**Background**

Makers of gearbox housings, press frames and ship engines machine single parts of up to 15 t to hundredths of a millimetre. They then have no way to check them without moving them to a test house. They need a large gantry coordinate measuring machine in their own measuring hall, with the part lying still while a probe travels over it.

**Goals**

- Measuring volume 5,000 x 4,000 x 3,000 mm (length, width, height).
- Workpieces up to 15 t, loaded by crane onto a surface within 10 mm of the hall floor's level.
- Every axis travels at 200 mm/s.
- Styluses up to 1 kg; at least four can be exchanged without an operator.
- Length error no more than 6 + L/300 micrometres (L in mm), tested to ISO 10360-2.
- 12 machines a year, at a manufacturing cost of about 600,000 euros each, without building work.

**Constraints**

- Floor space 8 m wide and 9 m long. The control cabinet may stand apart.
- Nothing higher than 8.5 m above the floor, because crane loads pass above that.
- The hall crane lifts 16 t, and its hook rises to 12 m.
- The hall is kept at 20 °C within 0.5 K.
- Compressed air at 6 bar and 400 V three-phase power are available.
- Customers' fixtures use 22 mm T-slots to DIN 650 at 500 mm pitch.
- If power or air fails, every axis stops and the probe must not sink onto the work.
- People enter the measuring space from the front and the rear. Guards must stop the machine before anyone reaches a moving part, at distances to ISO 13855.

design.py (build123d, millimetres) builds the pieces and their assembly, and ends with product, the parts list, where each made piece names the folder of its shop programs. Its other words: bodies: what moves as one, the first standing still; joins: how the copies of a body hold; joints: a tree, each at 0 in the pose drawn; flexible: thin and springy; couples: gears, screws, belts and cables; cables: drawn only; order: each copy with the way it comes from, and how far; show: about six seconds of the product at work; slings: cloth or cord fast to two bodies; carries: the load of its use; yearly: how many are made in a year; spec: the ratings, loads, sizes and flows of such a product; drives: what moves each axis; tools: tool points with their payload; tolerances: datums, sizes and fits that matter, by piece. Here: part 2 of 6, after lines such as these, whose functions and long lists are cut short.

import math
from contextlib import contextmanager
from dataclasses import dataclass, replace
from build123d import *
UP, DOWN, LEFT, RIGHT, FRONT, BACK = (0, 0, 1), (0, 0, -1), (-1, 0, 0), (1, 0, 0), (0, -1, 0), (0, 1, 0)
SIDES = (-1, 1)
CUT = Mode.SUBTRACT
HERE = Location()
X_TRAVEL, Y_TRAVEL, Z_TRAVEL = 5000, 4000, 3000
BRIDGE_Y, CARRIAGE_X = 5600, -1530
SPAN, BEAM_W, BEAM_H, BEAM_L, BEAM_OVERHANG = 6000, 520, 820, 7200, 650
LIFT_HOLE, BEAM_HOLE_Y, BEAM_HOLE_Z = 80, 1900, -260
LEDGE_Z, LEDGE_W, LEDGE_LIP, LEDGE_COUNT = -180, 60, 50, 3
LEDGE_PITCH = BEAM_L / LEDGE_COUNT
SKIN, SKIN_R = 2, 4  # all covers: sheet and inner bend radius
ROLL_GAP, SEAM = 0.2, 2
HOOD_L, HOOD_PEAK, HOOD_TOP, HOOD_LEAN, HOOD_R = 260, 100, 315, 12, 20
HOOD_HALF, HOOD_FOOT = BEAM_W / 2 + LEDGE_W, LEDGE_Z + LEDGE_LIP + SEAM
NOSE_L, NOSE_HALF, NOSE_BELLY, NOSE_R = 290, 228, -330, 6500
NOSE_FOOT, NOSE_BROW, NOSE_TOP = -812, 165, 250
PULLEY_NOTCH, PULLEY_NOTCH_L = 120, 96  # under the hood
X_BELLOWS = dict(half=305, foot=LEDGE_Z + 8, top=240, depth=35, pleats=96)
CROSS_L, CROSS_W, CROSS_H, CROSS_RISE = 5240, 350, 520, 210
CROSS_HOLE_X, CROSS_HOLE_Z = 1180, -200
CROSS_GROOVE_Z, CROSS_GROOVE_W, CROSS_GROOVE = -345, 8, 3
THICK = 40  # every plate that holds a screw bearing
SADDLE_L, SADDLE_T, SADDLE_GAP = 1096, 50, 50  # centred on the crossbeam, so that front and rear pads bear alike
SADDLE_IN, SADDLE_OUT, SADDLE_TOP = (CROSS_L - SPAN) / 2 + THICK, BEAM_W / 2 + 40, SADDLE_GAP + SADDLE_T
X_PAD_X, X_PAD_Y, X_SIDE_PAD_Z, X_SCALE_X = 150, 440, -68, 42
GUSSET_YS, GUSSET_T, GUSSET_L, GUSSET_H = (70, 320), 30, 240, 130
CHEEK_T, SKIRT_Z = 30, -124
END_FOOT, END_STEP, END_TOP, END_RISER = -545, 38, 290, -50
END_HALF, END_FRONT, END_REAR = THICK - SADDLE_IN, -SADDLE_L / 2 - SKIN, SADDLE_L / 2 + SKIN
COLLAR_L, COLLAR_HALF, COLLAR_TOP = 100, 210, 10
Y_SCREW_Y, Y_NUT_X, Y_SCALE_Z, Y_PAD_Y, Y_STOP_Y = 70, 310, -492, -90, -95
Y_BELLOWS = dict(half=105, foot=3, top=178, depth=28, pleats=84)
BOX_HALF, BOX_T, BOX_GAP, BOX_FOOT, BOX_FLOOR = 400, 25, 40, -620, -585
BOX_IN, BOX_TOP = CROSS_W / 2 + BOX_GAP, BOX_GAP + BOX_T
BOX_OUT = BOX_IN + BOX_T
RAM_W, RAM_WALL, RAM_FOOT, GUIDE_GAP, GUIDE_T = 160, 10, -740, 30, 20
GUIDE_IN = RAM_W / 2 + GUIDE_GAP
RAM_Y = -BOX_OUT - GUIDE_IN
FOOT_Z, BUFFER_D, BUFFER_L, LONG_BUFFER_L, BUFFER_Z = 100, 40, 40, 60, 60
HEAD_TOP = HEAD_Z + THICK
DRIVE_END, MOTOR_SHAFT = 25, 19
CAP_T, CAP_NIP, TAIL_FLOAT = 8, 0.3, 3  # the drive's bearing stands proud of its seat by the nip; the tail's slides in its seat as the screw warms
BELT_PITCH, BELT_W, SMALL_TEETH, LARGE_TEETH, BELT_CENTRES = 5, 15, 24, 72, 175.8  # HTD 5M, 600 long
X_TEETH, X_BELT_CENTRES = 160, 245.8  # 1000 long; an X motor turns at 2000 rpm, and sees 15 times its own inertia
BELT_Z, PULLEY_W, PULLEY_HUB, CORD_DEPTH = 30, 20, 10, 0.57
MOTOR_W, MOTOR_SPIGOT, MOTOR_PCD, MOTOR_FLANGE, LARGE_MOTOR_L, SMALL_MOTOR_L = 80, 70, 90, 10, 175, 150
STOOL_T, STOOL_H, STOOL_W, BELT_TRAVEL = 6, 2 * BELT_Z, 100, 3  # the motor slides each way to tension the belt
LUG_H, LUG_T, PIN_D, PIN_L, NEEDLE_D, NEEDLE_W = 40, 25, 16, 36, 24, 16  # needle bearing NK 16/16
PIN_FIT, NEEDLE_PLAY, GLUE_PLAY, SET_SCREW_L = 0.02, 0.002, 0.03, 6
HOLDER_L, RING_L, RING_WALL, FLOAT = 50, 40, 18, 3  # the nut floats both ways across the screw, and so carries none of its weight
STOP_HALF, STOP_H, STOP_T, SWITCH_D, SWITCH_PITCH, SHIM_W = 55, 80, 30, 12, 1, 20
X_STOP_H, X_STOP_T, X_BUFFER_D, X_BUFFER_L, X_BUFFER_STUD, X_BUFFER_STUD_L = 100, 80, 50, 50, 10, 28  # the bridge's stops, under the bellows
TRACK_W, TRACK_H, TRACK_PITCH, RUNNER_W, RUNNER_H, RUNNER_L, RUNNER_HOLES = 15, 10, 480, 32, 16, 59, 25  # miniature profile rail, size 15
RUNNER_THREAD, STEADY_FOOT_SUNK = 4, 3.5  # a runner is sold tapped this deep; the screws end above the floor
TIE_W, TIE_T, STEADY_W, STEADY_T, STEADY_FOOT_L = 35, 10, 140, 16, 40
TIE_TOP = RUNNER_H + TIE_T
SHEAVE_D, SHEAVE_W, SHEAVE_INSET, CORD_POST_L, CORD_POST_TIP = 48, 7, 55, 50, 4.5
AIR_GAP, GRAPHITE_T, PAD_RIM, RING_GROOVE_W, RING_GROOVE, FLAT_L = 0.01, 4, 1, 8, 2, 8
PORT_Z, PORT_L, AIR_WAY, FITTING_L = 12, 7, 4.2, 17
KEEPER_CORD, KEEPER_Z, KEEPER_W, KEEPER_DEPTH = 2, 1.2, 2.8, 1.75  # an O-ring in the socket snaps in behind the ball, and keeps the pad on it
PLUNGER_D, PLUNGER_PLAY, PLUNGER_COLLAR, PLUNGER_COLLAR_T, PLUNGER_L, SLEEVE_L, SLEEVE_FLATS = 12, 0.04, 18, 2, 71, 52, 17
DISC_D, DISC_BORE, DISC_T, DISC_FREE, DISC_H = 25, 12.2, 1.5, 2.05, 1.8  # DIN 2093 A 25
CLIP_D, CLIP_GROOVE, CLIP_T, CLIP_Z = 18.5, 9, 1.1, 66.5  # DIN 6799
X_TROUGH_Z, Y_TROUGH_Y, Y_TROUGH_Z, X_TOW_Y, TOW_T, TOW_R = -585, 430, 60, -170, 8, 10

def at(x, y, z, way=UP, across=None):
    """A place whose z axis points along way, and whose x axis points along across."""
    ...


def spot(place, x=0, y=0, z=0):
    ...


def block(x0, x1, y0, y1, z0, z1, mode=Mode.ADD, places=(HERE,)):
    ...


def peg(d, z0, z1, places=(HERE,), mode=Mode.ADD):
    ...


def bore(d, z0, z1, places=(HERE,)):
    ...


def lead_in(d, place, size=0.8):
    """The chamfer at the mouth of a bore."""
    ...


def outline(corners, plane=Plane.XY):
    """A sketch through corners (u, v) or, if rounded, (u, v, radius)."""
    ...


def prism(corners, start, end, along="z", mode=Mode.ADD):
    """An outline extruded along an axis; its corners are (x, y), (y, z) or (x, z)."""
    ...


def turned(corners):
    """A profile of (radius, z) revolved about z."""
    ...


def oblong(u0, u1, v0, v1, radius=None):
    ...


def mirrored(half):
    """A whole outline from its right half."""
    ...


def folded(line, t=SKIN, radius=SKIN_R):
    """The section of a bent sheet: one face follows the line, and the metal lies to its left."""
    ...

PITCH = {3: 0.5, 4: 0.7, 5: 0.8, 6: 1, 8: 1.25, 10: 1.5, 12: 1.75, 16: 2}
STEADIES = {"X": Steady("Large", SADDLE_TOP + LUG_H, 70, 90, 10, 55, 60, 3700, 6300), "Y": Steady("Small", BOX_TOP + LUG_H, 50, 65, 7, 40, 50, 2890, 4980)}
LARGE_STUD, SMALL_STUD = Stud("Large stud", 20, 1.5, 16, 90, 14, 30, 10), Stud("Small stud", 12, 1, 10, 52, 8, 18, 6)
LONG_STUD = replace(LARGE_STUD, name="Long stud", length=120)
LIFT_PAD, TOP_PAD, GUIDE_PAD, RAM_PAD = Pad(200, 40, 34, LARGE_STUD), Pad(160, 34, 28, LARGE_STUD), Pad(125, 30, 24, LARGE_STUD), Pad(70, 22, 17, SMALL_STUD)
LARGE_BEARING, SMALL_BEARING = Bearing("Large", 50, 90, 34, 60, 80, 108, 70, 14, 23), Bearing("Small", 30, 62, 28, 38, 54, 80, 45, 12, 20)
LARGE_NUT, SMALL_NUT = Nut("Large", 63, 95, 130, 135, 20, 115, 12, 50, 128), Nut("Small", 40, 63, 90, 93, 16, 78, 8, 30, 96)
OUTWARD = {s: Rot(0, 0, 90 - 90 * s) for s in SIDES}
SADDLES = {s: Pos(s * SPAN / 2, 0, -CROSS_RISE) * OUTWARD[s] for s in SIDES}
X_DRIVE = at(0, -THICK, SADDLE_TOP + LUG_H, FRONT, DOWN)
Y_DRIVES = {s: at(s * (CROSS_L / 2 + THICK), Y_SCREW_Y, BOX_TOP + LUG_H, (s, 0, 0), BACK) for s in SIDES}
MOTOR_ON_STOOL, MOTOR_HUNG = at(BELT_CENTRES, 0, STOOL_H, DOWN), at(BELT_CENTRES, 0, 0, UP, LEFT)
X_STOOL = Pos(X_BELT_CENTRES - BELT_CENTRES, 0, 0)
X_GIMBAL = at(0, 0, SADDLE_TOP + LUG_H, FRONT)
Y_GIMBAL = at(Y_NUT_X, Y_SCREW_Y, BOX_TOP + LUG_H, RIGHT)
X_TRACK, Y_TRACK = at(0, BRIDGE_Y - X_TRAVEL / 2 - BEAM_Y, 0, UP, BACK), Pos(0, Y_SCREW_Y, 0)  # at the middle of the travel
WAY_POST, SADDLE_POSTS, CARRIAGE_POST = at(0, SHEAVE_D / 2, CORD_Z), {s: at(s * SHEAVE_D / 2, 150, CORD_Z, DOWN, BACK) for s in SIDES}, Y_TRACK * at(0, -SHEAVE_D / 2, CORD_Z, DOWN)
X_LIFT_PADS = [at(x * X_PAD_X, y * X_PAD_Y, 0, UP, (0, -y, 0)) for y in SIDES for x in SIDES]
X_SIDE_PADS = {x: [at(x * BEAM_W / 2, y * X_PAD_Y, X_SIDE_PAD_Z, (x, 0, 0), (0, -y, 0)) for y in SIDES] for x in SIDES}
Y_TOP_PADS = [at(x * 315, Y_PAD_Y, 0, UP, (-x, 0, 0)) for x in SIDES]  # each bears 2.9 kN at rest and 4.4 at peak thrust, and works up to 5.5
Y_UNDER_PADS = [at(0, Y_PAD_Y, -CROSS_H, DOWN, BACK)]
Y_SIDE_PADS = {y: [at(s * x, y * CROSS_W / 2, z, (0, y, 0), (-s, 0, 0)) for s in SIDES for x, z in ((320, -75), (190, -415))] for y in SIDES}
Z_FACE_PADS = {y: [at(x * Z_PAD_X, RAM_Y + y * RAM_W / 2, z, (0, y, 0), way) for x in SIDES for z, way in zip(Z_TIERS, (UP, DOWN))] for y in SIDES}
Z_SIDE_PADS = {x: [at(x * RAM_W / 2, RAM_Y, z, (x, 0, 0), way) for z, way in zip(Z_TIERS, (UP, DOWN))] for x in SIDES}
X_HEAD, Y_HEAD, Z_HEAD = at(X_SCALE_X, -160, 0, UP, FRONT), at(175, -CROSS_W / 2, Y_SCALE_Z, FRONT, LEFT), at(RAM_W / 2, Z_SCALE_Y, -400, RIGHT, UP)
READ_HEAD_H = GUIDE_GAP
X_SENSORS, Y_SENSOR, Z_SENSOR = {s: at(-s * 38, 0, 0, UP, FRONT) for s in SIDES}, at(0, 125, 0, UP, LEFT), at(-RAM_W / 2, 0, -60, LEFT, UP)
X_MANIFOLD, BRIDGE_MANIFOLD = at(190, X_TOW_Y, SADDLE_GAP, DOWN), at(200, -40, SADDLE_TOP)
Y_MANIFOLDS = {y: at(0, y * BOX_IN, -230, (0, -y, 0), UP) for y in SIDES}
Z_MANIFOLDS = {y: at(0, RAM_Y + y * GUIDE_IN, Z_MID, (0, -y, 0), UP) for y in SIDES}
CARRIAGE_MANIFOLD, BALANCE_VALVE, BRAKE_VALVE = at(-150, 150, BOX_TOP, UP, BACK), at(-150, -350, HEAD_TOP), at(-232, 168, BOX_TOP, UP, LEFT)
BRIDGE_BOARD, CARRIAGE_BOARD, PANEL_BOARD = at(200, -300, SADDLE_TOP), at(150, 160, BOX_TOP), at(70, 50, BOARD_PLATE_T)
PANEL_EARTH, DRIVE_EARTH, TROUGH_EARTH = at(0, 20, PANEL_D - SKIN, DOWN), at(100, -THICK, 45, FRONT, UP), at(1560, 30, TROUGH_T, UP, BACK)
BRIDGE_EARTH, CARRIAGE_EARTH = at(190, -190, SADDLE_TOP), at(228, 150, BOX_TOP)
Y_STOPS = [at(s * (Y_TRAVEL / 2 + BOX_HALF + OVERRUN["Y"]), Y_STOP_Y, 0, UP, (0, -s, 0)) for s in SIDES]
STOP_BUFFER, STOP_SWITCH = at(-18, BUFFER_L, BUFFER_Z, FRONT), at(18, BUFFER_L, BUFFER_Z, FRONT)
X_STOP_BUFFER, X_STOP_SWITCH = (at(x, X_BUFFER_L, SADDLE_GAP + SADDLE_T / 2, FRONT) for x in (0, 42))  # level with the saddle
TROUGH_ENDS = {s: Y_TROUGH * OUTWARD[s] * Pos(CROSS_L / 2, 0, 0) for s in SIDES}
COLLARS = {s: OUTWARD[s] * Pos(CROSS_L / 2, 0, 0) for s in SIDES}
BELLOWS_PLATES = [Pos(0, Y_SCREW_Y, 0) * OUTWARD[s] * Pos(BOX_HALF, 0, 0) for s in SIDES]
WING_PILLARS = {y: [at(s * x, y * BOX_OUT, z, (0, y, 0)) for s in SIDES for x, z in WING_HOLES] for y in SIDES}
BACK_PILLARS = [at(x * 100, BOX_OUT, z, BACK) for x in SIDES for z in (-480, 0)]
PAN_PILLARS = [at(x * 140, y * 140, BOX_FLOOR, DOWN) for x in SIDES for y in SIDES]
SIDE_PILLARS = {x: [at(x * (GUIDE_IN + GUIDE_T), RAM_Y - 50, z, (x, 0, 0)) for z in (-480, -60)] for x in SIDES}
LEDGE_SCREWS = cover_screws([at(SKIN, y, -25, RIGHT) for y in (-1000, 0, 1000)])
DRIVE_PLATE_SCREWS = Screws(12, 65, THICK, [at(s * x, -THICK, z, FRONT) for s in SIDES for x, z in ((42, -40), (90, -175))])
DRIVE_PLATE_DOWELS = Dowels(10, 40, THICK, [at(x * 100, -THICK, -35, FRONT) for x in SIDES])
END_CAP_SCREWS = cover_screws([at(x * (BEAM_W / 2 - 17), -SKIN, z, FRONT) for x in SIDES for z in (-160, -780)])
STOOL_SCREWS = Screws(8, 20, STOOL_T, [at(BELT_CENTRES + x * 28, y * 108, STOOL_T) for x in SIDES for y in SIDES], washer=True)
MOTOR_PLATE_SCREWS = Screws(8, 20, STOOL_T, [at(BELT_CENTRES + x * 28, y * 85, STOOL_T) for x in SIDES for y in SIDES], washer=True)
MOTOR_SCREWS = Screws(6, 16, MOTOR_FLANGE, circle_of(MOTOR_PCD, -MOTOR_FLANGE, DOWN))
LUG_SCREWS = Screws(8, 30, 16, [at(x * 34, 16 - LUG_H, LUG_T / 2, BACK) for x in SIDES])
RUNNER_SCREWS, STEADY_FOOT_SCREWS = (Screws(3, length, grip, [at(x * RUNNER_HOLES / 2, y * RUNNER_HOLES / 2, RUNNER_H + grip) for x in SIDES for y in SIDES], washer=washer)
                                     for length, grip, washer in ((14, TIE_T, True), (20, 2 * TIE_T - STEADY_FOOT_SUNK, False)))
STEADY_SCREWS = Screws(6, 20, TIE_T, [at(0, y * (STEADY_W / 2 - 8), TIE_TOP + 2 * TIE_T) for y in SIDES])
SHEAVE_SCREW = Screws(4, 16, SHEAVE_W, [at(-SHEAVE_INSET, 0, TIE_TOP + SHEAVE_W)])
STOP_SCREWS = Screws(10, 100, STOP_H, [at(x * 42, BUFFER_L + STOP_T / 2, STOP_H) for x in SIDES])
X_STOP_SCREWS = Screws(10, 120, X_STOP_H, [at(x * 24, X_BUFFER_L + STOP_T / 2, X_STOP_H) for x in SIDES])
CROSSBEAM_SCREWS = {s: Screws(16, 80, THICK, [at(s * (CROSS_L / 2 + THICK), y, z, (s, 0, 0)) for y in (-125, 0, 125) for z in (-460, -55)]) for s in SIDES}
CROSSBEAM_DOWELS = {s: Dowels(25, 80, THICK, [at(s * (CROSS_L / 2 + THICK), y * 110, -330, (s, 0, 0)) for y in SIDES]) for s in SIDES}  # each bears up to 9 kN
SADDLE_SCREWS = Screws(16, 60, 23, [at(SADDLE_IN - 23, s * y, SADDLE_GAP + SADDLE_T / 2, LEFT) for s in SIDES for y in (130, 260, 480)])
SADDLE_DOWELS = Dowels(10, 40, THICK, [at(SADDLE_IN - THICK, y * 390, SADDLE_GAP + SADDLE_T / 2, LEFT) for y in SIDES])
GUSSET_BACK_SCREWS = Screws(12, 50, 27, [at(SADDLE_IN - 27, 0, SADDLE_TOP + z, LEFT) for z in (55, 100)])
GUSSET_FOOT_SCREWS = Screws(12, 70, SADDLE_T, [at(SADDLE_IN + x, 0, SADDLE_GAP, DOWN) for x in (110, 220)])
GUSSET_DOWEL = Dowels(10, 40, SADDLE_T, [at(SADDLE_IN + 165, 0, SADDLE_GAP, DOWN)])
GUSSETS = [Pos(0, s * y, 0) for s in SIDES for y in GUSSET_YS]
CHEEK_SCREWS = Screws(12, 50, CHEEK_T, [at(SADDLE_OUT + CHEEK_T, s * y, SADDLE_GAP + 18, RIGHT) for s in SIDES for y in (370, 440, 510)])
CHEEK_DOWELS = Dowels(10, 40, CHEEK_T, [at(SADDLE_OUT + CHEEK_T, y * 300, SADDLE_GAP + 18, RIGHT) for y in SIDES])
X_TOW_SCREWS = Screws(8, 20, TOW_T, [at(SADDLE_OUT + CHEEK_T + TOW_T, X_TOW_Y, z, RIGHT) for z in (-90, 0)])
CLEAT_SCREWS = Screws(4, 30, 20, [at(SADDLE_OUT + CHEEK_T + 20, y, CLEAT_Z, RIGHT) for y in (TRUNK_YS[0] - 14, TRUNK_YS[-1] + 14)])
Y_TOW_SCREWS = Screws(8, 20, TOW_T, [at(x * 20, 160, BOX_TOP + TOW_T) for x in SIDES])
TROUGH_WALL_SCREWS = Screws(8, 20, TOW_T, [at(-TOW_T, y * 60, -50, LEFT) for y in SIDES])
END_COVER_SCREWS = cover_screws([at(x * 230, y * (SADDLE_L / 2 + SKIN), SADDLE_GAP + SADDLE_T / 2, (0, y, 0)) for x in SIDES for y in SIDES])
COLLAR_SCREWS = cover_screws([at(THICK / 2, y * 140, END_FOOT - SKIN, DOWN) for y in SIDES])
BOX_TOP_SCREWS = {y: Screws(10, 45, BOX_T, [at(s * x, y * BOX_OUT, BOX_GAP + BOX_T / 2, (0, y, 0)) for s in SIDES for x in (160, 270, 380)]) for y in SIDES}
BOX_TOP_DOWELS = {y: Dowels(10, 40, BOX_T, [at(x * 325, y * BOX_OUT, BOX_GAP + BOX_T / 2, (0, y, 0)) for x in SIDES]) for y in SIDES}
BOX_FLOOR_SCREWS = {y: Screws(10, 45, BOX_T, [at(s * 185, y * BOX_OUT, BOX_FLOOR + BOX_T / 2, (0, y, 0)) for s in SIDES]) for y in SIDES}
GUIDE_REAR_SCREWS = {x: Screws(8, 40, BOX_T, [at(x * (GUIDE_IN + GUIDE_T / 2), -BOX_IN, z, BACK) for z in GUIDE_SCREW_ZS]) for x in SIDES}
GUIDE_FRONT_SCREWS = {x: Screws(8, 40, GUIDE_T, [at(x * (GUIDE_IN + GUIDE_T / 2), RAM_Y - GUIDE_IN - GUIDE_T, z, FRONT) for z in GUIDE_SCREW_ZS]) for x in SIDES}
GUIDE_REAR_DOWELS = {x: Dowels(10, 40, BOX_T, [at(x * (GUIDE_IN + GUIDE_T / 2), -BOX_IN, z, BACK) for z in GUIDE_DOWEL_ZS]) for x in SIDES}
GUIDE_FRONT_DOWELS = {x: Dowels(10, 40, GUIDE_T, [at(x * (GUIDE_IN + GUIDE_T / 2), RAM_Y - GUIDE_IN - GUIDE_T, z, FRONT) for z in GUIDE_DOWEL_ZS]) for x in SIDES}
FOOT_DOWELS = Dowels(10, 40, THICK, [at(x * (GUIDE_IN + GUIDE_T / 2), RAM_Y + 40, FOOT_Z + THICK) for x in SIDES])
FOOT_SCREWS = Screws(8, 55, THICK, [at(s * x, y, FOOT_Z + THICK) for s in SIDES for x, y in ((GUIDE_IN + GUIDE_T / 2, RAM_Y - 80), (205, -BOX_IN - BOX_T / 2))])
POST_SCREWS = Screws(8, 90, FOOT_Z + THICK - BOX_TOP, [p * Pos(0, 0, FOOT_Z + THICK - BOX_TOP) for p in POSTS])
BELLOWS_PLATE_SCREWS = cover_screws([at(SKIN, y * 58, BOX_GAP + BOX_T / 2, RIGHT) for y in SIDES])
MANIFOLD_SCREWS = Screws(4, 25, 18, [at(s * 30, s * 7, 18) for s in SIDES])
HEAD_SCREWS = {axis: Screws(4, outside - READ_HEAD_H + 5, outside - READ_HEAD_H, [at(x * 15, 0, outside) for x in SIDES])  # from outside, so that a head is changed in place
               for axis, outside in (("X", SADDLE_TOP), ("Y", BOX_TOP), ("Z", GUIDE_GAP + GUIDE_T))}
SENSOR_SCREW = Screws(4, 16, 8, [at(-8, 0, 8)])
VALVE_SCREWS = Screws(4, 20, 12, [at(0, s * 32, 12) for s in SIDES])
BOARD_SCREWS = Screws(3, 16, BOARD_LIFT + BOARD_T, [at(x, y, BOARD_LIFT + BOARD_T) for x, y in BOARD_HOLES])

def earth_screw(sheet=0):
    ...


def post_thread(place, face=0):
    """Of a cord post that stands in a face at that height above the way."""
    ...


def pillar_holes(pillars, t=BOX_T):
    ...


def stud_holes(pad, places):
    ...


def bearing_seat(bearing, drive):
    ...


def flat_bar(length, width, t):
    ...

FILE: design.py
def make_bellows_ledge():
    with BuildPart() as ledge:
        prism(folded([(SKIN, -40), (SKIN, 0), (LEDGE_W, 0), (LEDGE_W, LEDGE_LIP)]), (1 - LEDGE_PITCH) / 2, (LEDGE_PITCH - 1) / 2, "y")
        LEDGE_SCREWS.holes(play=1)
    return ledge.part


HOOD_SECTION = folded(mirrored([(HOOD_HALF, HOOD_FOOT), (HOOD_HALF - HOOD_LEAN, HOOD_TOP)]), radius=HOOD_R)
HOOD_OUTSIDE, HOOD_INSIDE = HOOD_SECTION[:4], HOOD_SECTION[4:]


def make_cap_plate():
    """An arch on the end of a guide beam, to which hood and nose are welded. The whole cap draws off past drive and cables."""
    with BuildPart() as plate:
        prism(HOOD_INSIDE + mirrored([(HOOD_INSIDE[-1][0], LEDGE_Z, 6), (BEAM_W / 2, LEDGE_Z, 4), (BEAM_W / 2, -BEAM_H, 4)]), -SKIN, 0, "y")
        prism(mirrored([(185, -2 * BEAM_H), (185, 210, 10), (PULLEY_NOTCH, 210, 10), (PULLEY_NOTCH, 280, 30)]), -SKIN, 0, "y", CUT)
        END_CAP_SCREWS.holes(play=1)
    return plate.part


def make_cap_hood():
    with BuildPart() as hood:
        prism(HOOD_SECTION, -HOOD_PEAK, HOOD_L, "y")
    return hood.part


NOSE_LINE = [(-SKIN - 1, NOSE_TOP), (-NOSE_L, NOSE_BROW), (-NOSE_L, NOSE_FOOT), (-SKIN, NOSE_FOOT)]
NOSE_AXES = {s: at(s * (NOSE_HALF - NOSE_R), 0, NOSE_BELLY, FRONT, (-s, 0, 0)) for s in SIDES}
NOSE_CABLE_Y = -70


def make_hood_face():
    """Closes the hood round the nose."""
    (back, top), (front, brow) = NOSE_LINE[:2]
    crown = top + (brow - top) * (HOOD_PEAK + back) / (back - front) + ROLL_GAP
    with BuildPart() as face:
        prism(HOOD_OUTSIDE, -HOOD_PEAK - SKIN, -HOOD_PEAK, "y")
        with BuildSketch(Plane.XZ.offset(HOOD_PEAK)):
            with BuildLine():
                flanks = [[(s * (NOSE_HALF - NOSE_R + math.sqrt((NOSE_R + 2 * ROLL_GAP) ** 2 - (z - NOSE_BELLY) ** 2)), z) for z in (NOSE_BELLY, 0, crown)] for s in SIDES]
                for flank, end in zip(flanks, (0, -1)):
                    ThreePointArc(*flank)
                    Line(flanks[0][end], flanks[1][end])
            make_face()
        extrude(amount=SKIN, dir=FRONT, mode=CUT)
    return face.part


def make_nose_front():
    with BuildPart() as nose:
        prism(folded(NOSE_LINE, radius=10), -NOSE_HALF, NOSE_HALF, "x")
        for axis in NOSE_AXES.values():
            peg(2 * (NOSE_R - SKIN - ROLL_GAP), -10, NOSE_L + 10, [axis], Mode.INTERSECT)
        top, brow = (Vector(0, *corner) for corner in NOSE_LINE[:2])
        slope = Plane(top, x_dir=RIGHT, z_dir=(brow - top).cross(Vector(RIGHT)))
        extrude(outline(oblong(-PULLEY_NOTCH, PULLEY_NOTCH, -PULLEY_NOTCH_L, PULLEY_NOTCH_L, 10), slope), amount=2 * SKIN, both=True, mode=CUT)
        prism(oblong(-180, 180, NOSE_CABLE_Y - 25, -NOSE_CABLE_Y, 15), NOSE_FOOT, NOSE_FOOT + SKIN, mode=CUT)  # cables and cooling air
    return nose.part


def nose_side(s):
    with BuildPart() as side:
        top, brow, chin, foot = NOSE_LINE
        prism([(foot[0], top[1]), (*brow, 12), (*chin, 12), foot], 0, s * (NOSE_HALF + 1), "x")
        peg(2 * NOSE_R, -10, NOSE_L + 10, [NOSE_AXES[s]], Mode.INTERSECT)
        bore(2 * (NOSE_R - SKIN), -10, NOSE_L + 10, [NOSE_AXES[s]])
    return side.part


def make_left_nose_side():
    return nose_side(-1)


def make_right_nose_side():
    return nose_side(1)


def bellows(length, half, foot, top, depth, pleats):
    """A pleated hood of coated fabric along z, open below, with a stiff end frame at each end."""
    def arch(inset, width):
        return mirrored([(half - inset - width, top - inset - width), (half - inset - width, foot), (half - inset, foot), (half - inset, top - inset)])

    frame = 3
    with BuildPart() as cover:
        step = (length - 2 * frame) / (2 * pleats)
        creases = [Wire.make_polygon([(x, y, frame + k * step) for x, y in arch(depth * (1 - k % 2), 2)]) for k in range(2 * pleats + 1)]
        add(Solid.make_loft(creases, ruled=True), clean=False)
        for z in (0, length - frame):
            extrude(outline(arch(0, depth + 3), Plane.XY.offset(z)), amount=frame, dir=UP, clean=False)
    return cover.part


X_BELLOWS_FRONT_L, X_BELLOWS_REAR_L = BRIDGE_Y + END_FRONT + BEAM_OVERHANG, BEAM_L - BEAM_OVERHANG - BRIDGE_Y - END_REAR
Y_BELLOWS_L = {s: CROSS_L / 2 - BOX_HALF - SKIN - s * CARRIAGE_X for s in SIDES}


def make_front_bellows():
    return bellows(X_BELLOWS_FRONT_L, **X_BELLOWS)


def make_rear_bellows():
    return bellows(X_BELLOWS_REAR_L, **X_BELLOWS)


def make_left_bellows():
    return bellows(Y_BELLOWS_L[-1], **Y_BELLOWS)


def make_right_bellows():
    return bellows(Y_BELLOWS_L[1], **Y_BELLOWS)


# ---------------------------------------------------------------- Air pads

def air_pad(pad):
    """Air enters at the M5 port, spreads in the ring groove and leaves through the graphite face."""
    socket, inner, outer = pad.socket / 2, pad.ring - RING_GROOVE_W / 2, pad.ring + RING_GROOVE_W / 2
    with BuildPart() as body:
        turned([(0, GRAPHITE_T), (inner, GRAPHITE_T), (inner, GRAPHITE_T + RING_GROOVE), (outer, GRAPHITE_T + RING_GROOVE), (outer, GRAPHITE_T),
                (pad.d / 2 - 4, GRAPHITE_T), (pad.d / 2 - 4, PAD_RIM), (pad.d / 2, PAD_RIM), (pad.d / 2, pad.t - 2), (pad.d / 2 - 2, pad.t),
                (socket, pad.t), (socket, pad.seat), (0, pad.apex)])
        with Locations((0, 0, pad.seat)):
            Sphere(pad.stud.ball / 2, mode=CUT)
        bore(pad.stud.waist + 2 * KEEPER_DEPTH, pad.seat + KEEPER_Z, pad.seat + KEEPER_Z + KEEPER_W)
        bore(13, 0, 2, [pad.port])  # spot face
        bore(5, 0, -PORT_L, [pad.port])
        bore(AIR_WAY, 0, inner - pad.d / 2, [pad.port])
        bore(2.5, GRAPHITE_T, PORT_Z, [Pos(pad.ring, 0, 0)])
    return body.part


def make_air_pad_200():
    return air_pad(LIFT_PAD)


def make_air_pad_160():
    return air_pad(TOP_PAD)


def make_air_pad_125():
    return air_pad(GUIDE_PAD)


def make_air_pad_70():
    return air_pad(RAM_PAD)


def make_graphite_face(pad):
    with BuildPart() as face:
        peg(pad.d - 8.3, AIR_GAP, GRAPHITE_T)
    return face.part


def ball_end(stud, *corners):
    """A ball and the waist behind it; the profile goes on through the corners."""
    r = stud.ball / 2
    with BuildSketch(Plane.XZ) as profile:
        with BuildLine():
            CenterArc((0, 0), r, 270, 90)
            Polyline((r, 0), (r, KEEPER_Z), (stud.waist / 2, KEEPER_Z), (stud.waist / 2, corners[0][1]), *corners, (0, corners[-1][1]), (0, -r))
        make_face()
    revolve(profile.sketch, Axis.Z)


def spanner_flats(flats, end):
    block(flats / 2, flats, -flats, flats, end - FLAT_L, end, CUT, OUTWARD.values())


def ball_stud(stud):
    r, neck = stud.ball / 2, stud.neck
    with BuildPart() as body:
        ball_end(stud, (r, neck), (stud.d / 2, neck + stud.d / 2 - r), (stud.d / 2, stud.length - 1), (stud.d / 2 - 1, stud.length))
        spanner_flats(stud.flats, stud.length)
    return body.part


def make_large_stud():
    return ball_stud(LARGE_STUD)


def make_long_stud():
    return ball_stud(LONG_STUD)


def make_small_stud():
    return ball_stud(SMALL_STUD)


def make_pad_plunger():
    """Presses a counter-pad on: the frame may grow or shrink 0.03 against the granite, and the force changes by only 0.1 kN."""
    r, neck = (PLUNGER_D - PLUNGER_PLAY) / 2, LARGE_STUD.neck
    groove = [(r, CLIP_Z), (CLIP_GROOVE / 2, CLIP_Z), (CLIP_GROOVE / 2, CLIP_Z + CLIP_T + 0.05), (r, CLIP_Z + CLIP_T + 0.05)]
    with BuildPart() as plunger:
        ball_end(LARGE_STUD, (PLUNGER_COLLAR / 2, neck - PLUNGER_COLLAR_T), (PLUNGER_COLLAR / 2, neck), (r, neck), *groove, (r, PLUNGER_L - 0.5), (r - 0.5, PLUNGER_L))
    return plunger.part


def make_spring_sleeve():
    """Screwed in until the springs give 2 kN on X, 2.6 on the carriage's upper pads, 1 on its lower ones and 1.5 under the crossbeam."""
    r = LARGE_STUD.d / 2
    with BuildPart() as body:
        turned([(PLUNGER_D / 2, 0), (r - 1, 0), (r, 1), (r, SLEEVE_L - 1), (r - 1, SLEEVE_L), (PLUNGER_D / 2, SLEEVE_L)])  # reamed H7
        spanner_flats(SLEEVE_FLATS, SLEEVE_L)
    return body.part


def make_disc_springs():
    """Two in series, rim to rim."""
    inner, rim, cone = DISC_BORE / 2, DISC_D / 2, DISC_H - DISC_T
    with BuildPart() as springs:
        half = [(rim - 0.5, 0), (inner, cone), (inner, DISC_H), (inner + 0.5, DISC_H), (rim, DISC_T)]
        turned([(r, DISC_H + z) for r, z in half] + [(r, DISC_H - z) for r, z in half[:0:-1]])
    return springs.part


def make_e_clip():
    with BuildPart() as clip:
        add(sleeve(CLIP_D, CLIP_GROOVE, CLIP_T))
        block(0, CLIP_D, -3.8, 3.8, 0, CLIP_T, CUT)
    return clip.part


def make_air_fitting():
    with BuildPart() as fitting:
        turned([(1.25, -4), (2.5, -4), (2.5, 0), (5, 0), (5, FITTING_L - 3), (4, FITTING_L - 3), (4, FITTING_L), (2, FITTING_L), (2, 2), (1.25, 2)])
    return fitting.part


MANIFOLD_PORTS, MANIFOLD_Z = (-18, -6, 6, 18), 10


def make_air_manifold():
    with BuildPart() as manifold:
        block(-36, 36, -12, 12, 0, 18)
        bore(8, 0, -3, [at(x, y * 12, MANIFOLD_Z, (0, y, 0)) for x in MANIFOLD_PORTS for y in SIDES])  # thinner hoses sit in reducers
        bore(10, 0, -3, [at(36, 0, MANIFOLD_Z, RIGHT)])
        MANIFOLD_SCREWS.holes()
    return manifold.part


# ---------------------------------------------------------------- Drives

def make_drive_plate():
    with BuildPart() as plate:
        prism(mirrored([(130, -200, 12), (130, 60, 12), (60, 205, 12)]), -THICK, 0, "y")
        bearing_seat(LARGE_BEARING, X_DRIVE)
        DRIVE_PLATE_SCREWS.holes()
        DRIVE_PLATE_DOWELS.holes()
        earth_screw().on(DRIVE_EARTH).tapped()
        STOOL_SCREWS.on(X_DRIVE * X_STOOL).tapped()
    return plate.part


def bearing_cap(bearing):
    with BuildPart() as cap:
        peg(bearing.cap_d, 0, CAP_T)
        chamfer(cap.edges().sort_by(Axis.Z)[-1], 1)
        bore(bearing.lip, 0, CAP_T)
        bearing.screws.holes()
    return cap.part


def make_large_bearing_cap():
    return bearing_cap(LARGE_BEARING)


def make_small_bearing_cap():
    return bearing_cap(SMALL_BEARING)


def make_bearing_inner(bearing):
    r, land, rib, w = bearing.bore / 2, bearing.race - 1, bearing.race + 2, bearing.w
    with BuildPart() as ring:  # the two rows of balls are one rib
        turned([(r, 0), (land, 0), (land, -5), (rib, -5), (rib, 5 - w), (land, 5 - w), (land, -w), (r, -w)])
    return ring.part


def make_bearing_outer(bearing):
    with BuildPart() as ring:
        peg(bearing.d, 0, -bearing.w)
        chamfer(ring.edges().filter_by(GeomType.CIRCLE), 0.6)
        bore(2 * bearing.race + 1, 0, -bearing.w)
        bore(2 * bearing.race + 4.06, -4.98, 4.98 - bearing.w)
    return ring.part


def make_shaft_nut(bearing):
    with BuildPart() as nut:
        add(sleeve(bearing.nut_d, bearing.bore, bearing.nut_h))
        block(bearing.nut_d / 2 - 2, bearing.nut_d, -2.5, 2.5, 0, bearing.nut_h, CUT, [Rot(0, 0, a) for a in range(0, 360, 90)])
    return nut.part


def tail_bearing(bearing):
    return replace(bearing, name=f"{bearing.name} tail", w=bearing.tail_w)


KEYS = {DRIVE_END: (8, 7, 4), MOTOR_SHAFT: (6, 6, 3.5)}  # DIN 6885: width, height, depth in the shaft
KEY_L = 25
SCREW_PULLEY, MOTOR_PULLEY = at(0, 0, BELT_Z), at(0, 0, BELT_Z, DOWN)


def make_key(shaft):
    """In the frame of its pulley."""
    width, height, depth = KEYS[shaft]
    with BuildPart() as key:
        with BuildSketch(Plane.YZ.offset(shaft / 2 - depth)):
            with Locations((0, PULLEY_HUB / 2 + 1)):
                SlotOverall(KEY_L, width, rotation=90)
        extrude(amount=height)
    return key.part


SCREW_SPANS = {"X": BEAM_L + 2 * THICK, "Y": CROSS_L + 2 * THICK, "Z": HEAD_TOP - FOOT_Z}  # over the two bearing plates
NUTS = {"X": LARGE_NUT, "Y": SMALL_NUT, "Z": SMALL_NUT}
BEARINGS = {"X": LARGE_BEARING, "Y": SMALL_BEARING, "Z": SMALL_BEARING}
TEETH = {"X": X_TEETH, "Y": LARGE_TEETH, "Z": LARGE_TEETH}


def screw_tail(axis):
    return TAIL_FLOAT - SCREW_SPANS[axis] - BEARINGS[axis].nut_h - 3


def make_ball_screw(axis):
    span, bearing, tail = SCREW_SPANS[axis], BEARINGS[axis], screw_tail(axis)
    journal, shoulder, major = bearing.bore / 2, bearing.shoulder / 2, NUTS[axis].screw / 2
    end, pulley, neck, seat = BELT_Z + PULLEY_W / 2 + PULLEY_HUB, BELT_Z - PULLEY_W / 2, THICK + 8, bearing.tail_w + TAIL_FLOAT - span
    with BuildPart() as screw:  # the ball track is left off
        turned([(0, end), (DRIVE_END / 2 - 0.5, end), (DRIVE_END / 2, end - 0.5), (DRIVE_END / 2, pulley), (journal - 1, pulley), (journal, pulley - 1),
                (journal, -bearing.depth), (shoulder, -bearing.depth), (shoulder, -neck), (major, -neck - 2), (major, neck + 2 - span), (shoulder, neck - span),
                (shoulder, seat), (journal, seat), (journal, tail + 1), (journal - 1, tail), (0, tail)])
        add(SCREW_PULLEY * make_key(DRIVE_END), mode=CUT)
    return screw.part


def make_ball_nut(axis):
    nut, face = NUTS[axis], HOLDER_L / 2
    with BuildPart() as body:
        peg(nut.d - 0.04, face + nut.flange_t - nut.length, face)  # g6
        chamfer(body.edges().sort_by(Axis.Z)[0], 1)
        peg(nut.flange_d, face, face + nut.flange_t)
        bore(nut.screw + 0.4, -nut.length, nut.length)
        nut.screws.holes()
    return body.part


def pin_screw(x, y, z, way=UP):
    """The place of the set screw that keeps a gimbal pin in, from a point of the pin's axis."""
    return at(x, y, z, way) * Pos(0, 0, (PIN_D + PIN_FIT) / 2 + SET_SCREW_L)


def pin_screw_holes(places):
    bore(5, -SET_SCREW_L - 2, HOLDER_L, places)


def holder_pin_screws(nut):
    return [pin_screw(0, s * (nut.holder / 2 - 8), 0) for s in SIDES]


LUG_PIN_SCREW = pin_screw(0, 0, 9, BACK)
YOKE_PIN_SCREWS = [pin_screw(s * (SMALL_NUT.ring + FLOAT + 9), 0, 0) for s in SIDES]


def nut_holder(nut):
    half = nut.holder / 2
    with BuildPart() as holder:
        prism(oblong(-half, half, -half, half, 16), -HOLDER_L / 2, HOLDER_L / 2)
        bore(nut.d, -HOLDER_L, HOLDER_L)  # H7
        lead_in(nut.d, Pos(0, 0, HOLDER_L / 2))
        bore(PIN_D, -half, half, [at(0, 0, 0, BACK)])  # reamed for the m6 pins
        pin_screw_holes(holder_pin_screws(nut))
        nut.screws.tapped()
    return holder.part


def gimbal_ring(nut):
    inner = nut.holder / 2 + FLOAT
    with BuildPart() as ring:
        prism(oblong(-nut.ring, nut.ring, -nut.ring, nut.ring, 30), -RING_L / 2, RING_L / 2)
        prism(oblong(-inner, inner, -inner, inner, 16), -RING_L / 2, RING_L / 2, mode=CUT)
        bore(NEEDLE_D, -nut.ring, nut.ring, [at(0, 0, 0, BACK), at(0, 0, 0, RIGHT)])  # reamed for the needle bearings
    return ring.part


def make_large_nut_holder():
    return nut_holder(LARGE_NUT)


def make_small_nut_holder():
    return nut_holder(SMALL_NUT)


def make_large_gimbal_ring():
    return gimbal_ring(LARGE_NUT)


def make_small_gimbal_ring():
    return gimbal_ring(SMALL_NUT)


def make_gimbal_lug():
    with BuildPart() as lug:
        prism(mirrored([(46, -LUG_H), (46, 16 - LUG_H), (18, 16 - LUG_H, 7), (18, 18, 15)]), 0, LUG_T)
        bore(PIN_D, 0, LUG_T)  # reamed for the m6 pin
        pin_screw_holes([LUG_PIN_SCREW])
        LUG_SCREWS.holes()
    return lug.part


def make_gimbal_pin():
    with BuildPart() as pin:
        peg(PIN_D + PIN_FIT, 0, PIN_L)
        chamfer(pin.edges().filter_by(GeomType.CIRCLE), 1)
    return pin.part


def sleeve(outer, inner, length):
    with BuildPart() as body:
        peg(outer, 0, length)
        bore(inner, 0, length)
    return body.part


def make_needle_bearing():
    """Its needles rock and slide on the hardened pin, which is sorted to it for the least play."""
    return sleeve(NEEDLE_D - GLUE_PLAY, PIN_D + PIN_FIT + NEEDLE_PLAY, NEEDLE_W)  # ring and needles are one piece


def tip_radius(teeth):
    return teeth * BELT_PITCH / (2 * math.pi) - CORD_DEPTH


def set_screw_place(shaft):
    """The set screw bears on the key."""
    return at(shaft / 2 + KEYS[shaft][1] - KEYS[shaft][2] + SET_SCREW_L, 0, (PULLEY_W + PULLEY_HUB) / 2, RIGHT)


def make_pulley(teeth, shaft):
    """Its origin is the middle of the teeth; the hub points along z."""
    r, (width, height, depth) = tip_radius(teeth), KEYS[shaft]
    with BuildPart() as pulley:
        with BuildSketch():
            Circle(r)
            with PolarLocations(r - 0.6, teeth):
                Circle(1.55, mode=CUT)
        extrude(amount=PULLEY_W / 2, both=True)
        for s in SIDES:
            peg(2 * r + 6, s * (PULLEY_W / 2 - 1.5), s * PULLEY_W / 2)
            if teeth > LARGE_TEETH:
                add(at(0, 0, s * 3, (0, 0, s)) * sleeve(2 * r - 20, shaft + 19, PULLEY_W), mode=CUT)  # leaves a web
        peg(shaft + 19, PULLEY_W / 2, PULLEY_W / 2 + PULLEY_HUB)
        bore(shaft + 0.02, -PULLEY_W, PULLEY_W)
        block(0, shaft / 2 + height - depth + 0.2, -width / 2, width / 2, -PULLEY_W, PULLEY_W, CUT)
        bore(5, -SET_SCREW_L, 5, [set_screw_place(shaft)])
    return pulley.part

def make_belt(teeth, centres):
    lean = math.asin((tip_radius(teeth) - tip_radius(SMALL_TEETH)) / centres)
    with BuildPart() as belt:  # drawn without its teeth
        for back, mode in ((1.7, Mode.ADD), (0, CUT)):
            large, small = tip_radius(teeth) + back, tip_radius(SMALL_TEETH) + back
            (ax, ay), (bx, by) = ((x + r * math.sin(lean), r * math.cos(lean)) for x, r in ((0, large), (centres, small)))
            with BuildSketch():
                with BuildLine():
                    Line((ax, ay), (bx, by))
                    ThreePointArc((bx, by), (centres + small, 0), (bx, -by))
                    Line((bx, -by), (ax, -ay))
                    ThreePointArc((ax, -ay), (-large, 0), (ax, ay))
                make_face()
            extrude(amount=BELT_W / 2, both=True, mode=mode)
    return belt.part


def motor_socket(length):
    return at(0, MOTOR_W / 2 + 2, 25 - length, BACK)


def make_motor(length):
    """The case with stator, brake and encoder. Its origin is the middle of the flange's face; the shaft points along z."""
    half = MOTOR_W / 2
    with BuildPart() as case:
        prism(oblong(-half, half, -half, half, 5), -MOTOR_FLANGE, 0)
        prism(mirrored([(15, -half), (half, -15), (half, 15), (15, half)]), -length, -MOTOR_FLANGE)
        peg(MOTOR_SPIGOT, 0, 3)
        peg(23, -3, 14, [motor_socket(length)])  # keyed M23 socket for power, brake and encoder
        bore(MOTOR_SHAFT + 0.06, 12 - length, 3)
        for d, z0, z1 in motor_inside(length):
            bore(d + 1, z0 - 0.05, z1 + 0.05)
        MOTOR_SCREWS.holes()
    return case.part


def motor_inside(length):
    """Magnet drum, brake disc and code disc."""
    return [(42, 65 - length, -22), (56, 45 - length, 50 - length), (36, 18 - length, 20 - length)]


def make_rotor(length):
    with BuildPart() as rotor:
        peg(MOTOR_SHAFT, 14 - length, BELT_Z + PULLEY_W / 2)
        chamfer(rotor.edges().sort_by(Axis.Z)[-1], 0.5)
        for d, z0, z1 in motor_inside(length):
            peg(d, z0, z1)
        add(MOTOR_PULLEY * make_key(MOTOR_SHAFT), mode=CUT)
    return rotor.part


def make_motor_stool():
    with BuildPart() as stool:
        line = mirrored([(125, STOOL_T), (70, STOOL_T), (70, STOOL_H)])
        prism(folded(line, STOOL_T, STOOL_T), BELT_CENTRES - STOOL_W / 2, BELT_CENTRES + STOOL_W / 2, "x")
        bore(MOTOR_SPIGOT + 0.3, 0, STOOL_T, [MOTOR_ON_STOOL])
        MOTOR_SCREWS.on(MOTOR_ON_STOOL).tapped()
        STOOL_SCREWS.slots(BELT_TRAVEL)
    return stool.part


def make_motor_plate():
    with BuildPart() as plate:
        prism(oblong(BELT_CENTRES - STOOL_W / 2, BELT_CENTRES + STOOL_W / 2, -102, 102, 8), 0, STOOL_T)
        bore(MOTOR_SPIGOT + 0.3, 0, STOOL_T, [MOTOR_HUNG])
        MOTOR_SCREWS.on(MOTOR_HUNG).tapped()
        MOTOR_PLATE_SCREWS.slots(BELT_TRAVEL)
    return plate.part


def make_stop_block():
    with BuildPart() as stop:
        block(-STOP_HALF, STOP_HALF, BUFFER_L, BUFFER_L + STOP_T, 0, STOP_H)
        STOP_SCREWS.holes()
        bore(8, 0, -STOP_T, [STOP_BUFFER])
        bore(SWITCH_D, 0, -STOP_T, [STOP_SWITCH])
    return stop.part


def make_x_stop_block():
    """Its screws stand at the front, either side of the buffer; its long heel keeps it from tipping"""
    with BuildPart() as stop:
        block(-STOP_HALF, STOP_HALF, X_BUFFER_L, X_BUFFER_L + X_STOP_T, 0, X_STOP_H)
        X_STOP_SCREWS.holes()
        bore(X_BUFFER_STUD, 0, -X_BUFFER_STUD_L - 4 * PITCH[X_BUFFER_STUD], [X_STOP_BUFFER])
        bore(SWITCH_D, 0, -STOP_T, [X_STOP_SWITCH])
        bore(SWITCH_D - SWITCH_PITCH, 0, -X_STOP_T, [X_STOP_SWITCH])  # for the switch's tail and lead
    return stop.part


def make_buffer(length, d=BUFFER_D, stud=8, stud_l=20):
    with BuildPart() as buffer:
        turned([(0, -stud_l), (stud / 2, -stud_l), (stud / 2, 0), (d / 2, 0), (d / 2, length, 4), (0, length)])
    return buffer.part


SWITCH_TAIL = -42


def make_limit_switch():
    """It is set to trip 2 past the end of the travel, and stands well behind the squeezed buffer."""
    with BuildPart() as switch:
        with BuildSketch():
            RegularPolygon(8.5, 6, major_radius=False)  # its lock nut
        extrude(amount=4)
        peg(SWITCH_D, -22, 8)
        peg(10, SWITCH_TAIL, -22)
    return switch.part


SCALE_LS = {"X": X_TRAVEL + 500, "Y": Y_TRAVEL + 600, "Z": Z_TRAVEL + 150}


def make_scale(axis):
    return flat_bar(SCALE_LS[axis], 12, 0.3)  # its 20 micrometre grating is left off


def make_read_head():
    with BuildPart() as head:
        prism(oblong(-22, 22, -10, 10, 2), 1, READ_HEAD_H)
        HEAD_SCREWS["Z"].tapped()
    return head.part


def head_shim(axis, gap):
    with BuildPart() as shim:
        block(-24, 24, -SHIM_W / 2, SHIM_W / 2, READ_HEAD_H, gap)
        HEAD_SCREWS[axis].holes()
    return shim.part


def make_x_head_shim():
    return head_shim("X", SADDLE_GAP)


def make_y_head_shim():
    return head_shim("Y", BOX_GAP)


def make_temperature_sensor():
    with BuildPart() as sensor:
        prism(oblong(-15, 15, -7, 7, 2), 0, 8)
        SENSOR_SCREW.holes()
    return sensor.part


# ---------------------------------------------------------------- Steadies
# A cord from the slide, round a sheave at each end of the tie bar and back to a post on the way draws them along.
# A screw sags 1.7 at most; a steady bears up to 1.2 kN on X and 0.5 on Y, and sets it down on the granite.

def make_steady_rail(steady):
    with BuildPart() as rail:
        half = TRACK_W / 2
        prism(mirrored([(half, 0), (half, 6), (half - 1, 7), (half, 8), (half, TRACK_H)]), -steady.track_l / 2, steady.track_l / 2, "x")
        steady.track_screws.holes(sunk=TRACK_H)
    return rail.part


def make_steady_runner():
    with BuildPart() as runner:
        half, outer = TRACK_W / 2 + 0.05, RUNNER_W / 2
        prism(oblong(-outer, outer, 4, RUNNER_H), -RUNNER_L / 2, RUNNER_L / 2, "x")
        prism(mirrored([(half, 0), (half, 6), (half - 1, 7), (half, 8), (half, TRACK_H + 0.05)]), -RUNNER_L / 2, RUNNER_L / 2, "x", CUT)
        RUNNER_SCREWS.tapped(RUNNER_THREAD)
    return runner.part


def tie_bar(steady):
    with BuildPart() as bar:
        half = (steady.span + RUNNER_L + 1) / 2
        block(-half, half, -TIE_W / 2, TIE_W / 2, RUNNER_H, TIE_TOP)
        RUNNER_SCREWS.on(HERE, *steady.ends).holes()
        SHEAVE_SCREW.on(*steady.ends).tapped()
    return bar.part


def make_x_tie_bar():
    return tie_bar(STEADIES["X"])


def make_y_tie_bar():
    return tie_bar(STEADIES["Y"])


def make_steady_foot():
    with BuildPart() as foot:
        block(-STEADY_FOOT_L / 2, STEADY_FOOT_L / 2, -STEADY_W / 2, STEADY_W / 2, TIE_TOP, TIE_TOP + TIE_T)
        STEADY_FOOT_SCREWS.holes(sunk=STEADY_FOOT_SUNK)
        STEADY_SCREWS.tapped()
    return foot.part


def steady_upright(steady):
    """Its origin lies on the screw's axis, with z along it."""
    half, foot, face = steady.half, TIE_TOP + TIE_T - steady.height, Pos(0, 0, STEADY_T / 2)
    with BuildPart() as upright:
        prism(mirrored([(STEADY_W / 2, foot), (STEADY_W / 2, foot + TIE_T), (30, foot + TIE_T, 8), (half, -half / 2, 20), (half, half, half - 10)]), -STEADY_T / 2, STEADY_T / 2)
        bore(steady.d, 0, -steady.w, [face])  # H7
        bore(steady.d - 5, 0, -STEADY_T, [face])
        lead_in(steady.d, face)
        STEADY_SCREWS.on(steady.axis.inverse()).holes()
    return upright.part


def make_large_steady():
    return steady_upright(STEADIES["X"])


def make_small_steady():
    return steady_upright(STEADIES["Y"])


def make_steady_bearing(steady):
    return sleeve(steady.d - GLUE_PLAY, steady.bore, steady.w)


def make_steady_bush(axis):
    with BuildPart() as bush:
        add(sleeve(STEADIES[axis].bore + PIN_FIT, NUTS[axis].screw + 0.1, STEADIES[axis].bush_l))
        chamfer(bush.edges().filter_by(GeomType.CIRCLE), 0.8)
    return bush.part


def make_cord_sheave():
    r, middle = SHEAVE_D / 2, SHEAVE_W / 2
    with BuildPart() as sheave:  # wheel and bearing are one piece
        turned([(2.05, 0), (4, 0), (4, 0.5), (r + 2, 0.5), (r + 2, middle - 2), (r - 0.8, middle - 0.8), (r - 0.8, middle + 0.8), (r + 2, middle + 2),
                (r + 2, SHEAVE_W - 0.5), (4, SHEAVE_W - 0.5), (4, SHEAVE_W), (2.05, SHEAVE_W)])
    return sheave.part


def make_cord_post():
    with BuildPart() as post:  # the grub screw that clamps the cords is left off
        peg(8, CORD_POST_TIP - CORD_POST_L, CORD_POST_TIP)
        bore(3, -4, 4, [at(0, 0, 0, RIGHT)])
    return post.part


# ---------------------------------------------------------------- Bridge

FEED_HOLE, HEAD_LEAD_HOLE = (270, X_TOW_Y), (X_SCALE_X, -205)
CROSSBEAM_INSERTS = [*CROSSBEAM_SCREWS.values(), STOP_SCREWS.on(*Y_STOPS), SENSOR_SCREW.on(Y_SENSOR), STEADIES["Y"].track_screws.on(Y_TRACK), post_thread(Y_TRACK * WAY_POST)]


def make_crossbeam():
    """Granite, lapped on its four faces, with bonded inserts."""
    with BuildPart() as beam:
        block(-CROSS_L / 2, CROSS_L / 2, -CROSS_W / 2, CROSS_W / 2, -CROSS_H, 0)
        chamfer(beam.edges().filter_by(Axis.X), 4)
        bore(LIFT_HOLE, -CROSS_W, CROSS_W, [at(x * CROSS_HOLE_X, 0, CROSS_HOLE_Z, BACK) for x in SIDES])
        block(-CROSS_L / 2, CROSS_L / 2, 0, CROSS_GROOVE, -CROSS_GROOVE_W / 2, CROSS_GROOVE_W / 2, CUT, [Pos(0, -CROSS_W / 2, CROSS_GROOVE_Z)])
        for dowels in CROSSBEAM_DOWELS.values():
            dowels.bush_holes()
        for inserts in CROSSBEAM_INSERTS:
            inserts.tapped()
    return beam.part


def make_saddle():
    """Stands on the lifting pads; x points away from the bay"""
    with BuildPart() as saddle:
        prism(oblong(SADDLE_IN, SADDLE_OUT, -SADDLE_L / 2, SADDLE_L / 2, 3), SADDLE_GAP, SADDLE_TOP)
        prism(oblong(-LARGE_NUT.ring - FLOAT, LARGE_NUT.ring + FLOAT, -90, 90, 14), SADDLE_GAP, SADDLE_TOP, mode=CUT)
        stud_holes(LIFT_PAD, X_LIFT_PADS)
        bore(14, SADDLE_GAP, SADDLE_TOP, [Pos(*FEED_HOLE, 0), Pos(*HEAD_LEAD_HOLE, 0)])
        GUSSET_FOOT_SCREWS.on(*GUSSETS).holes()
        HEAD_SCREWS["X"].on(X_HEAD).holes()
        for dowels in (SADDLE_DOWELS, CHEEK_DOWELS, GUSSET_DOWEL.on(*GUSSETS)):
            dowels.holes()
        for screws in (SADDLE_SCREWS, CHEEK_SCREWS, END_COVER_SCREWS, LUG_SCREWS.on(*LARGE_NUT.lugs).on(X_GIMBAL), *[post_thread(p, SADDLE_GAP) for p in SADDLE_POSTS.values()],
                       MANIFOLD_SCREWS.on(X_MANIFOLD, BRIDGE_MANIFOLD), BOARD_SCREWS.on(BRIDGE_BOARD), earth_screw().on(BRIDGE_EARTH)):
            screws.tapped()
    return saddle.part


def make_gusset():
    with BuildPart() as gusset:
        corners = [(0, 0), (GUSSET_L, 0), (GUSSET_L, 38, 6), (50, GUSSET_H, 12), (0, GUSSET_H)]
        prism([(SADDLE_IN + x, SADDLE_TOP + z, *r) for x, z, *r in corners], -GUSSET_T / 2, GUSSET_T / 2, "y")
        GUSSET_BACK_SCREWS.tapped()
        GUSSET_FOOT_SCREWS.tapped()
        GUSSET_DOWEL.holes()
    return gusset.part


def make_guide_cheek():
    """Carries the sprung outer side pads on the left, the only side that guides"""
    with BuildPart() as cheek:
        prism(oblong(8 - SADDLE_L / 2, SADDLE_L / 2 - 8, SKIRT_Z + 4, SADDLE_TOP, 12), SADDLE_OUT, SADDLE_OUT + CHEEK_T, "x")
        stud_holes(GUIDE_PAD, X_SIDE_PADS[1])
        CHEEK_SCREWS.holes()
        CHEEK_DOWELS.holes()
        X_TOW_SCREWS.tapped()
        CLEAT_SCREWS.tapped()
    return cheek.part


END_PORT_Y, END_PORT_Z = Y_TROUGH_Y - 45, Y_TROUGH_Z + 35
STOP_LEAD_HOLE, SENSOR_LEAD_HOLE = (-105, 14), (spot(Y_SENSOR).Y, 30)


def end_plate(s):
    """Joins crossbeam and saddle, and holds a bearing of the Y screw. Its origin lies on the crossbeam's end."""
    own, ease = Pos(-s * CROSS_L / 2, 0, 0), 8
    front, rear, skirt = END_FRONT + 3, END_REAR - 3, SKIRT_Z - CROSS_RISE
    with BuildPart() as plate:
        prism([(front, END_FOOT, 6), (COLLAR_HALF - 3, END_FOOT, 6), (COLLAR_HALF - 3, skirt, 30), (rear, skirt, 6), (rear, END_TOP - ease, 6),
               (END_RISER + ease, END_TOP - ease, 6), (END_RISER + ease, END_STEP - ease, 12), (front, END_STEP - ease, 6)], 0, s * THICK, "x")
        bearing_seat(SMALL_BEARING, own * Y_DRIVES[s])
        prism(oblong(END_PORT_Y - 50, END_PORT_Y + 50, END_PORT_Z - 25, END_PORT_Z + 25, 14), 0, s * THICK, "x", CUT)  # cables to the trough
        bore(11, 0, THICK, [at(0, *hole, (s, 0, 0)) for hole in (STOP_LEAD_HOLE, SENSOR_LEAD_HOLE)])
        for pattern in (CROSSBEAM_SCREWS[s], CROSSBEAM_DOWELS[s], SADDLE_DOWELS.on(SADDLES[s])):
            pattern.on(own).holes()
        SADDLE_SCREWS.on(own * SADDLES[s]).holes(sunk=THICK)
        GUSSET_BACK_SCREWS.on(*GUSSETS).on(own * SADDLES[s]).holes(sunk=THICK)
        for screws in (TROUGH_WALL_SCREWS.on(TROUGH_ENDS[s]), COLLAR_SCREWS.on(COLLARS[s])):
            screws.on(own).tapped()
        if s < 0:
            STOOL_SCREWS.on(own * Y_DRIVES[s]).tapped()
            stud_holes(GUIDE_PAD, [own * SADDLES[s] * p for p in X_SIDE_PADS[-1]])
    return plate.part


def make_left_end_plate():
    return end_plate(-1)


def make_right_end_plate():
    return end_plate(1)


END_LINE = [(END_REAR, SKIRT_Z - CROSS_RISE), (END_REAR, END_TOP), (END_RISER, END_TOP), (END_RISER, END_STEP), (END_FRONT, END_STEP), (END_FRONT, SKIRT_Z - CROSS_RISE)]


def make_end_cover():
    """Drops over an end carriage; the bellows are taped to its front and back."""
    with BuildPart() as cover:
        prism(folded(END_LINE), -END_HALF, END_HALF, "x")
        notch = mirrored([(BEAM_W / 2 + 8, 2 * SKIRT_Z), (BEAM_W / 2 + 8, 16, 4), (40, 16, 4), (40, SADDLE_TOP + LUG_H + 40, 30)])
        prism([(x, z - CROSS_RISE, *r) for x, z, *r in notch], END_FRONT, END_REAR, "y", CUT)
        END_COVER_SCREWS.on(Pos(0, 0, -CROSS_RISE)).holes(play=1)
    return cover.part


def make_end_cover_side():
    with BuildPart() as side:
        prism(folded(END_LINE)[:len(END_LINE)], -SKIN / 2, SKIN / 2, "x")
        with BuildSketch(Plane.YZ), Locations((Y_SCREW_Y + BELT_CENTRES, END_TOP - 90)), GridLocations(0, 20, 1, 6):  # the Y motor's warm air leaves here
            SlotOverall(200, 6)
        extrude(amount=SKIN, both=True, mode=CUT)
    return side.part


COLLAR_SECTION = folded([(-0.5, COLLAR_HALF), (-COLLAR_L, COLLAR_HALF), (-COLLAR_L, -COLLAR_HALF), (-0.5, -COLLAR_HALF)])


def make_beam_collar():
    """Wraps the crossbeam's end."""
    with BuildPart() as collar:
        prism(COLLAR_SECTION, END_FOOT, COLLAR_TOP)
        prism(oblong(-CROSS_W / 2 - 3, CROSS_W / 2 + 3, -CROSS_H - 3, 2 * COLLAR_TOP, 2), -COLLAR_L, 0, "x", CUT)
    return collar.part


def make_collar_floor():
    """Its tongue is screwed under the end plate."""
    with BuildPart() as floor:
        prism(COLLAR_SECTION[:4] + [(THICK, -170, 5), (THICK, 170, 5)], END_FOOT - SKIN, END_FOOT)
        COLLAR_SCREWS.holes(play=1)
    return floor.part


# ---------------------------------------------------------------- Carriage and tower frame

BOX_OUTLINE = [(230, BOX_FOOT, 10), (230, -560, 30), (BOX_HALF, -150, 30), (BOX_HALF, BOX_TOP, 3)]
HOSE_HOLE, REAR_HOSE_HOLE = (-150, 20), (-90, 132)


def make_carriage_top():
    with BuildPart() as plate:
        prism(oblong(-BOX_HALF, BOX_HALF, -BOX_IN, BOX_IN, 3), BOX_GAP, BOX_TOP)
        reach = SMALL_NUT.ring + FLOAT
        prism(oblong(Y_NUT_X - 55, Y_NUT_X + 55, Y_SCREW_Y - reach, Y_SCREW_Y + reach, 14), BOX_GAP, BOX_TOP, mode=CUT)
        bore(50, BOX_GAP, BOX_TOP, [Pos(*HOSE_HOLE, 0)])
        bore(14, BOX_GAP, BOX_TOP, [Pos(*REAR_HOSE_HOLE, 0)])
        stud_holes(TOP_PAD, Y_TOP_PADS)
        post_thread(CARRIAGE_POST, BOX_GAP).tapped()
        for dowels in BOX_TOP_DOWELS.values():
            dowels.holes()
        for screws in (*BOX_TOP_SCREWS.values(), LUG_SCREWS.on(*SMALL_NUT.lugs).on(Y_GIMBAL), POST_SCREWS, Y_TOW_SCREWS,
                       BELLOWS_PLATE_SCREWS.on(*BELLOWS_PLATES), MANIFOLD_SCREWS.on(CARRIAGE_MANIFOLD), BOARD_SCREWS.on(CARRIAGE_BOARD),
                       VALVE_SCREWS.on(BRAKE_VALVE), earth_screw().on(CARRIAGE_EARTH)):
            screws.tapped(BOX_T if screws.d == 8 else None)
    return plate.part


def box_side_holes(y):
    stud_holes(GUIDE_PAD, Y_SIDE_PADS[y])
    pillar_holes(WING_PILLARS[y])
    BOX_TOP_SCREWS[y].holes()
    BOX_TOP_DOWELS[y].holes()
    BOX_FLOOR_SCREWS[y].holes()
    MANIFOLD_SCREWS.on(Y_MANIFOLDS[y]).tapped()


def make_carriage_front():
    """Also the rear wall of the ram's guide."""
    with BuildPart() as plate:
        prism(mirrored([*BOX_OUTLINE, (230, BOX_TOP, 12), (230, FOOT_Z, 3)]), -BOX_OUT, -BOX_IN, "y")
        box_side_holes(-1)
        stud_holes(RAM_PAD, Z_FACE_PADS[1])
        for pattern in (*GUIDE_REAR_SCREWS.values(), *GUIDE_REAR_DOWELS.values()):
            pattern.holes()
        MANIFOLD_SCREWS.on(Z_MANIFOLDS[1]).tapped()
        HEAD_SCREWS["Y"].on(Y_HEAD).holes()
        FOOT_SCREWS.tapped()
    return plate.part


def make_carriage_back():
    with BuildPart() as plate:
        prism(mirrored(BOX_OUTLINE), BOX_IN, BOX_OUT, "y")
        box_side_holes(1)
        pillar_holes(BACK_PILLARS)
    return plate.part


def make_carriage_floor():
    with BuildPart() as plate:
        prism(mirrored([(75, 30 - BOX_IN, 12), (75, -BOX_IN, 3), (220, -BOX_IN, 3), (220, BOX_IN, 3)]), BOX_FLOOR, BOX_FLOOR + BOX_T)
        pillar_holes(PAN_PILLARS)
        stud_holes(GUIDE_PAD, Y_UNDER_PADS)
        for screws in BOX_FLOOR_SCREWS.values():
            screws.tapped()
    return plate.part


def guide_side(x):
    with BuildPart() as plate:
        prism(oblong(RAM_Y - GUIDE_IN, RAM_Y + GUIDE_IN, BOX_FOOT, FOOT_Z, 3), x * GUIDE_IN, x * (GUIDE_IN + GUIDE_T), "x")
        stud_holes(RAM_PAD, Z_SIDE_PADS[x])
        pillar_holes(SIDE_PILLARS[x], GUIDE_T)
        for dowels in (GUIDE_REAR_DOWELS[x], GUIDE_FRONT_DOWELS[x], FOOT_DOWELS):
            dowels.holes()
        for screws in (GUIDE_REAR_SCREWS[x], GUIDE_FRONT_SCREWS[x], FOOT_SCREWS):
            screws.tapped()
        if x > 0:
            HEAD_SCREWS["Z"].on(Z_HEAD).holes()
    return plate.part


def make_left_guide_side():
    return guide_side(-1)
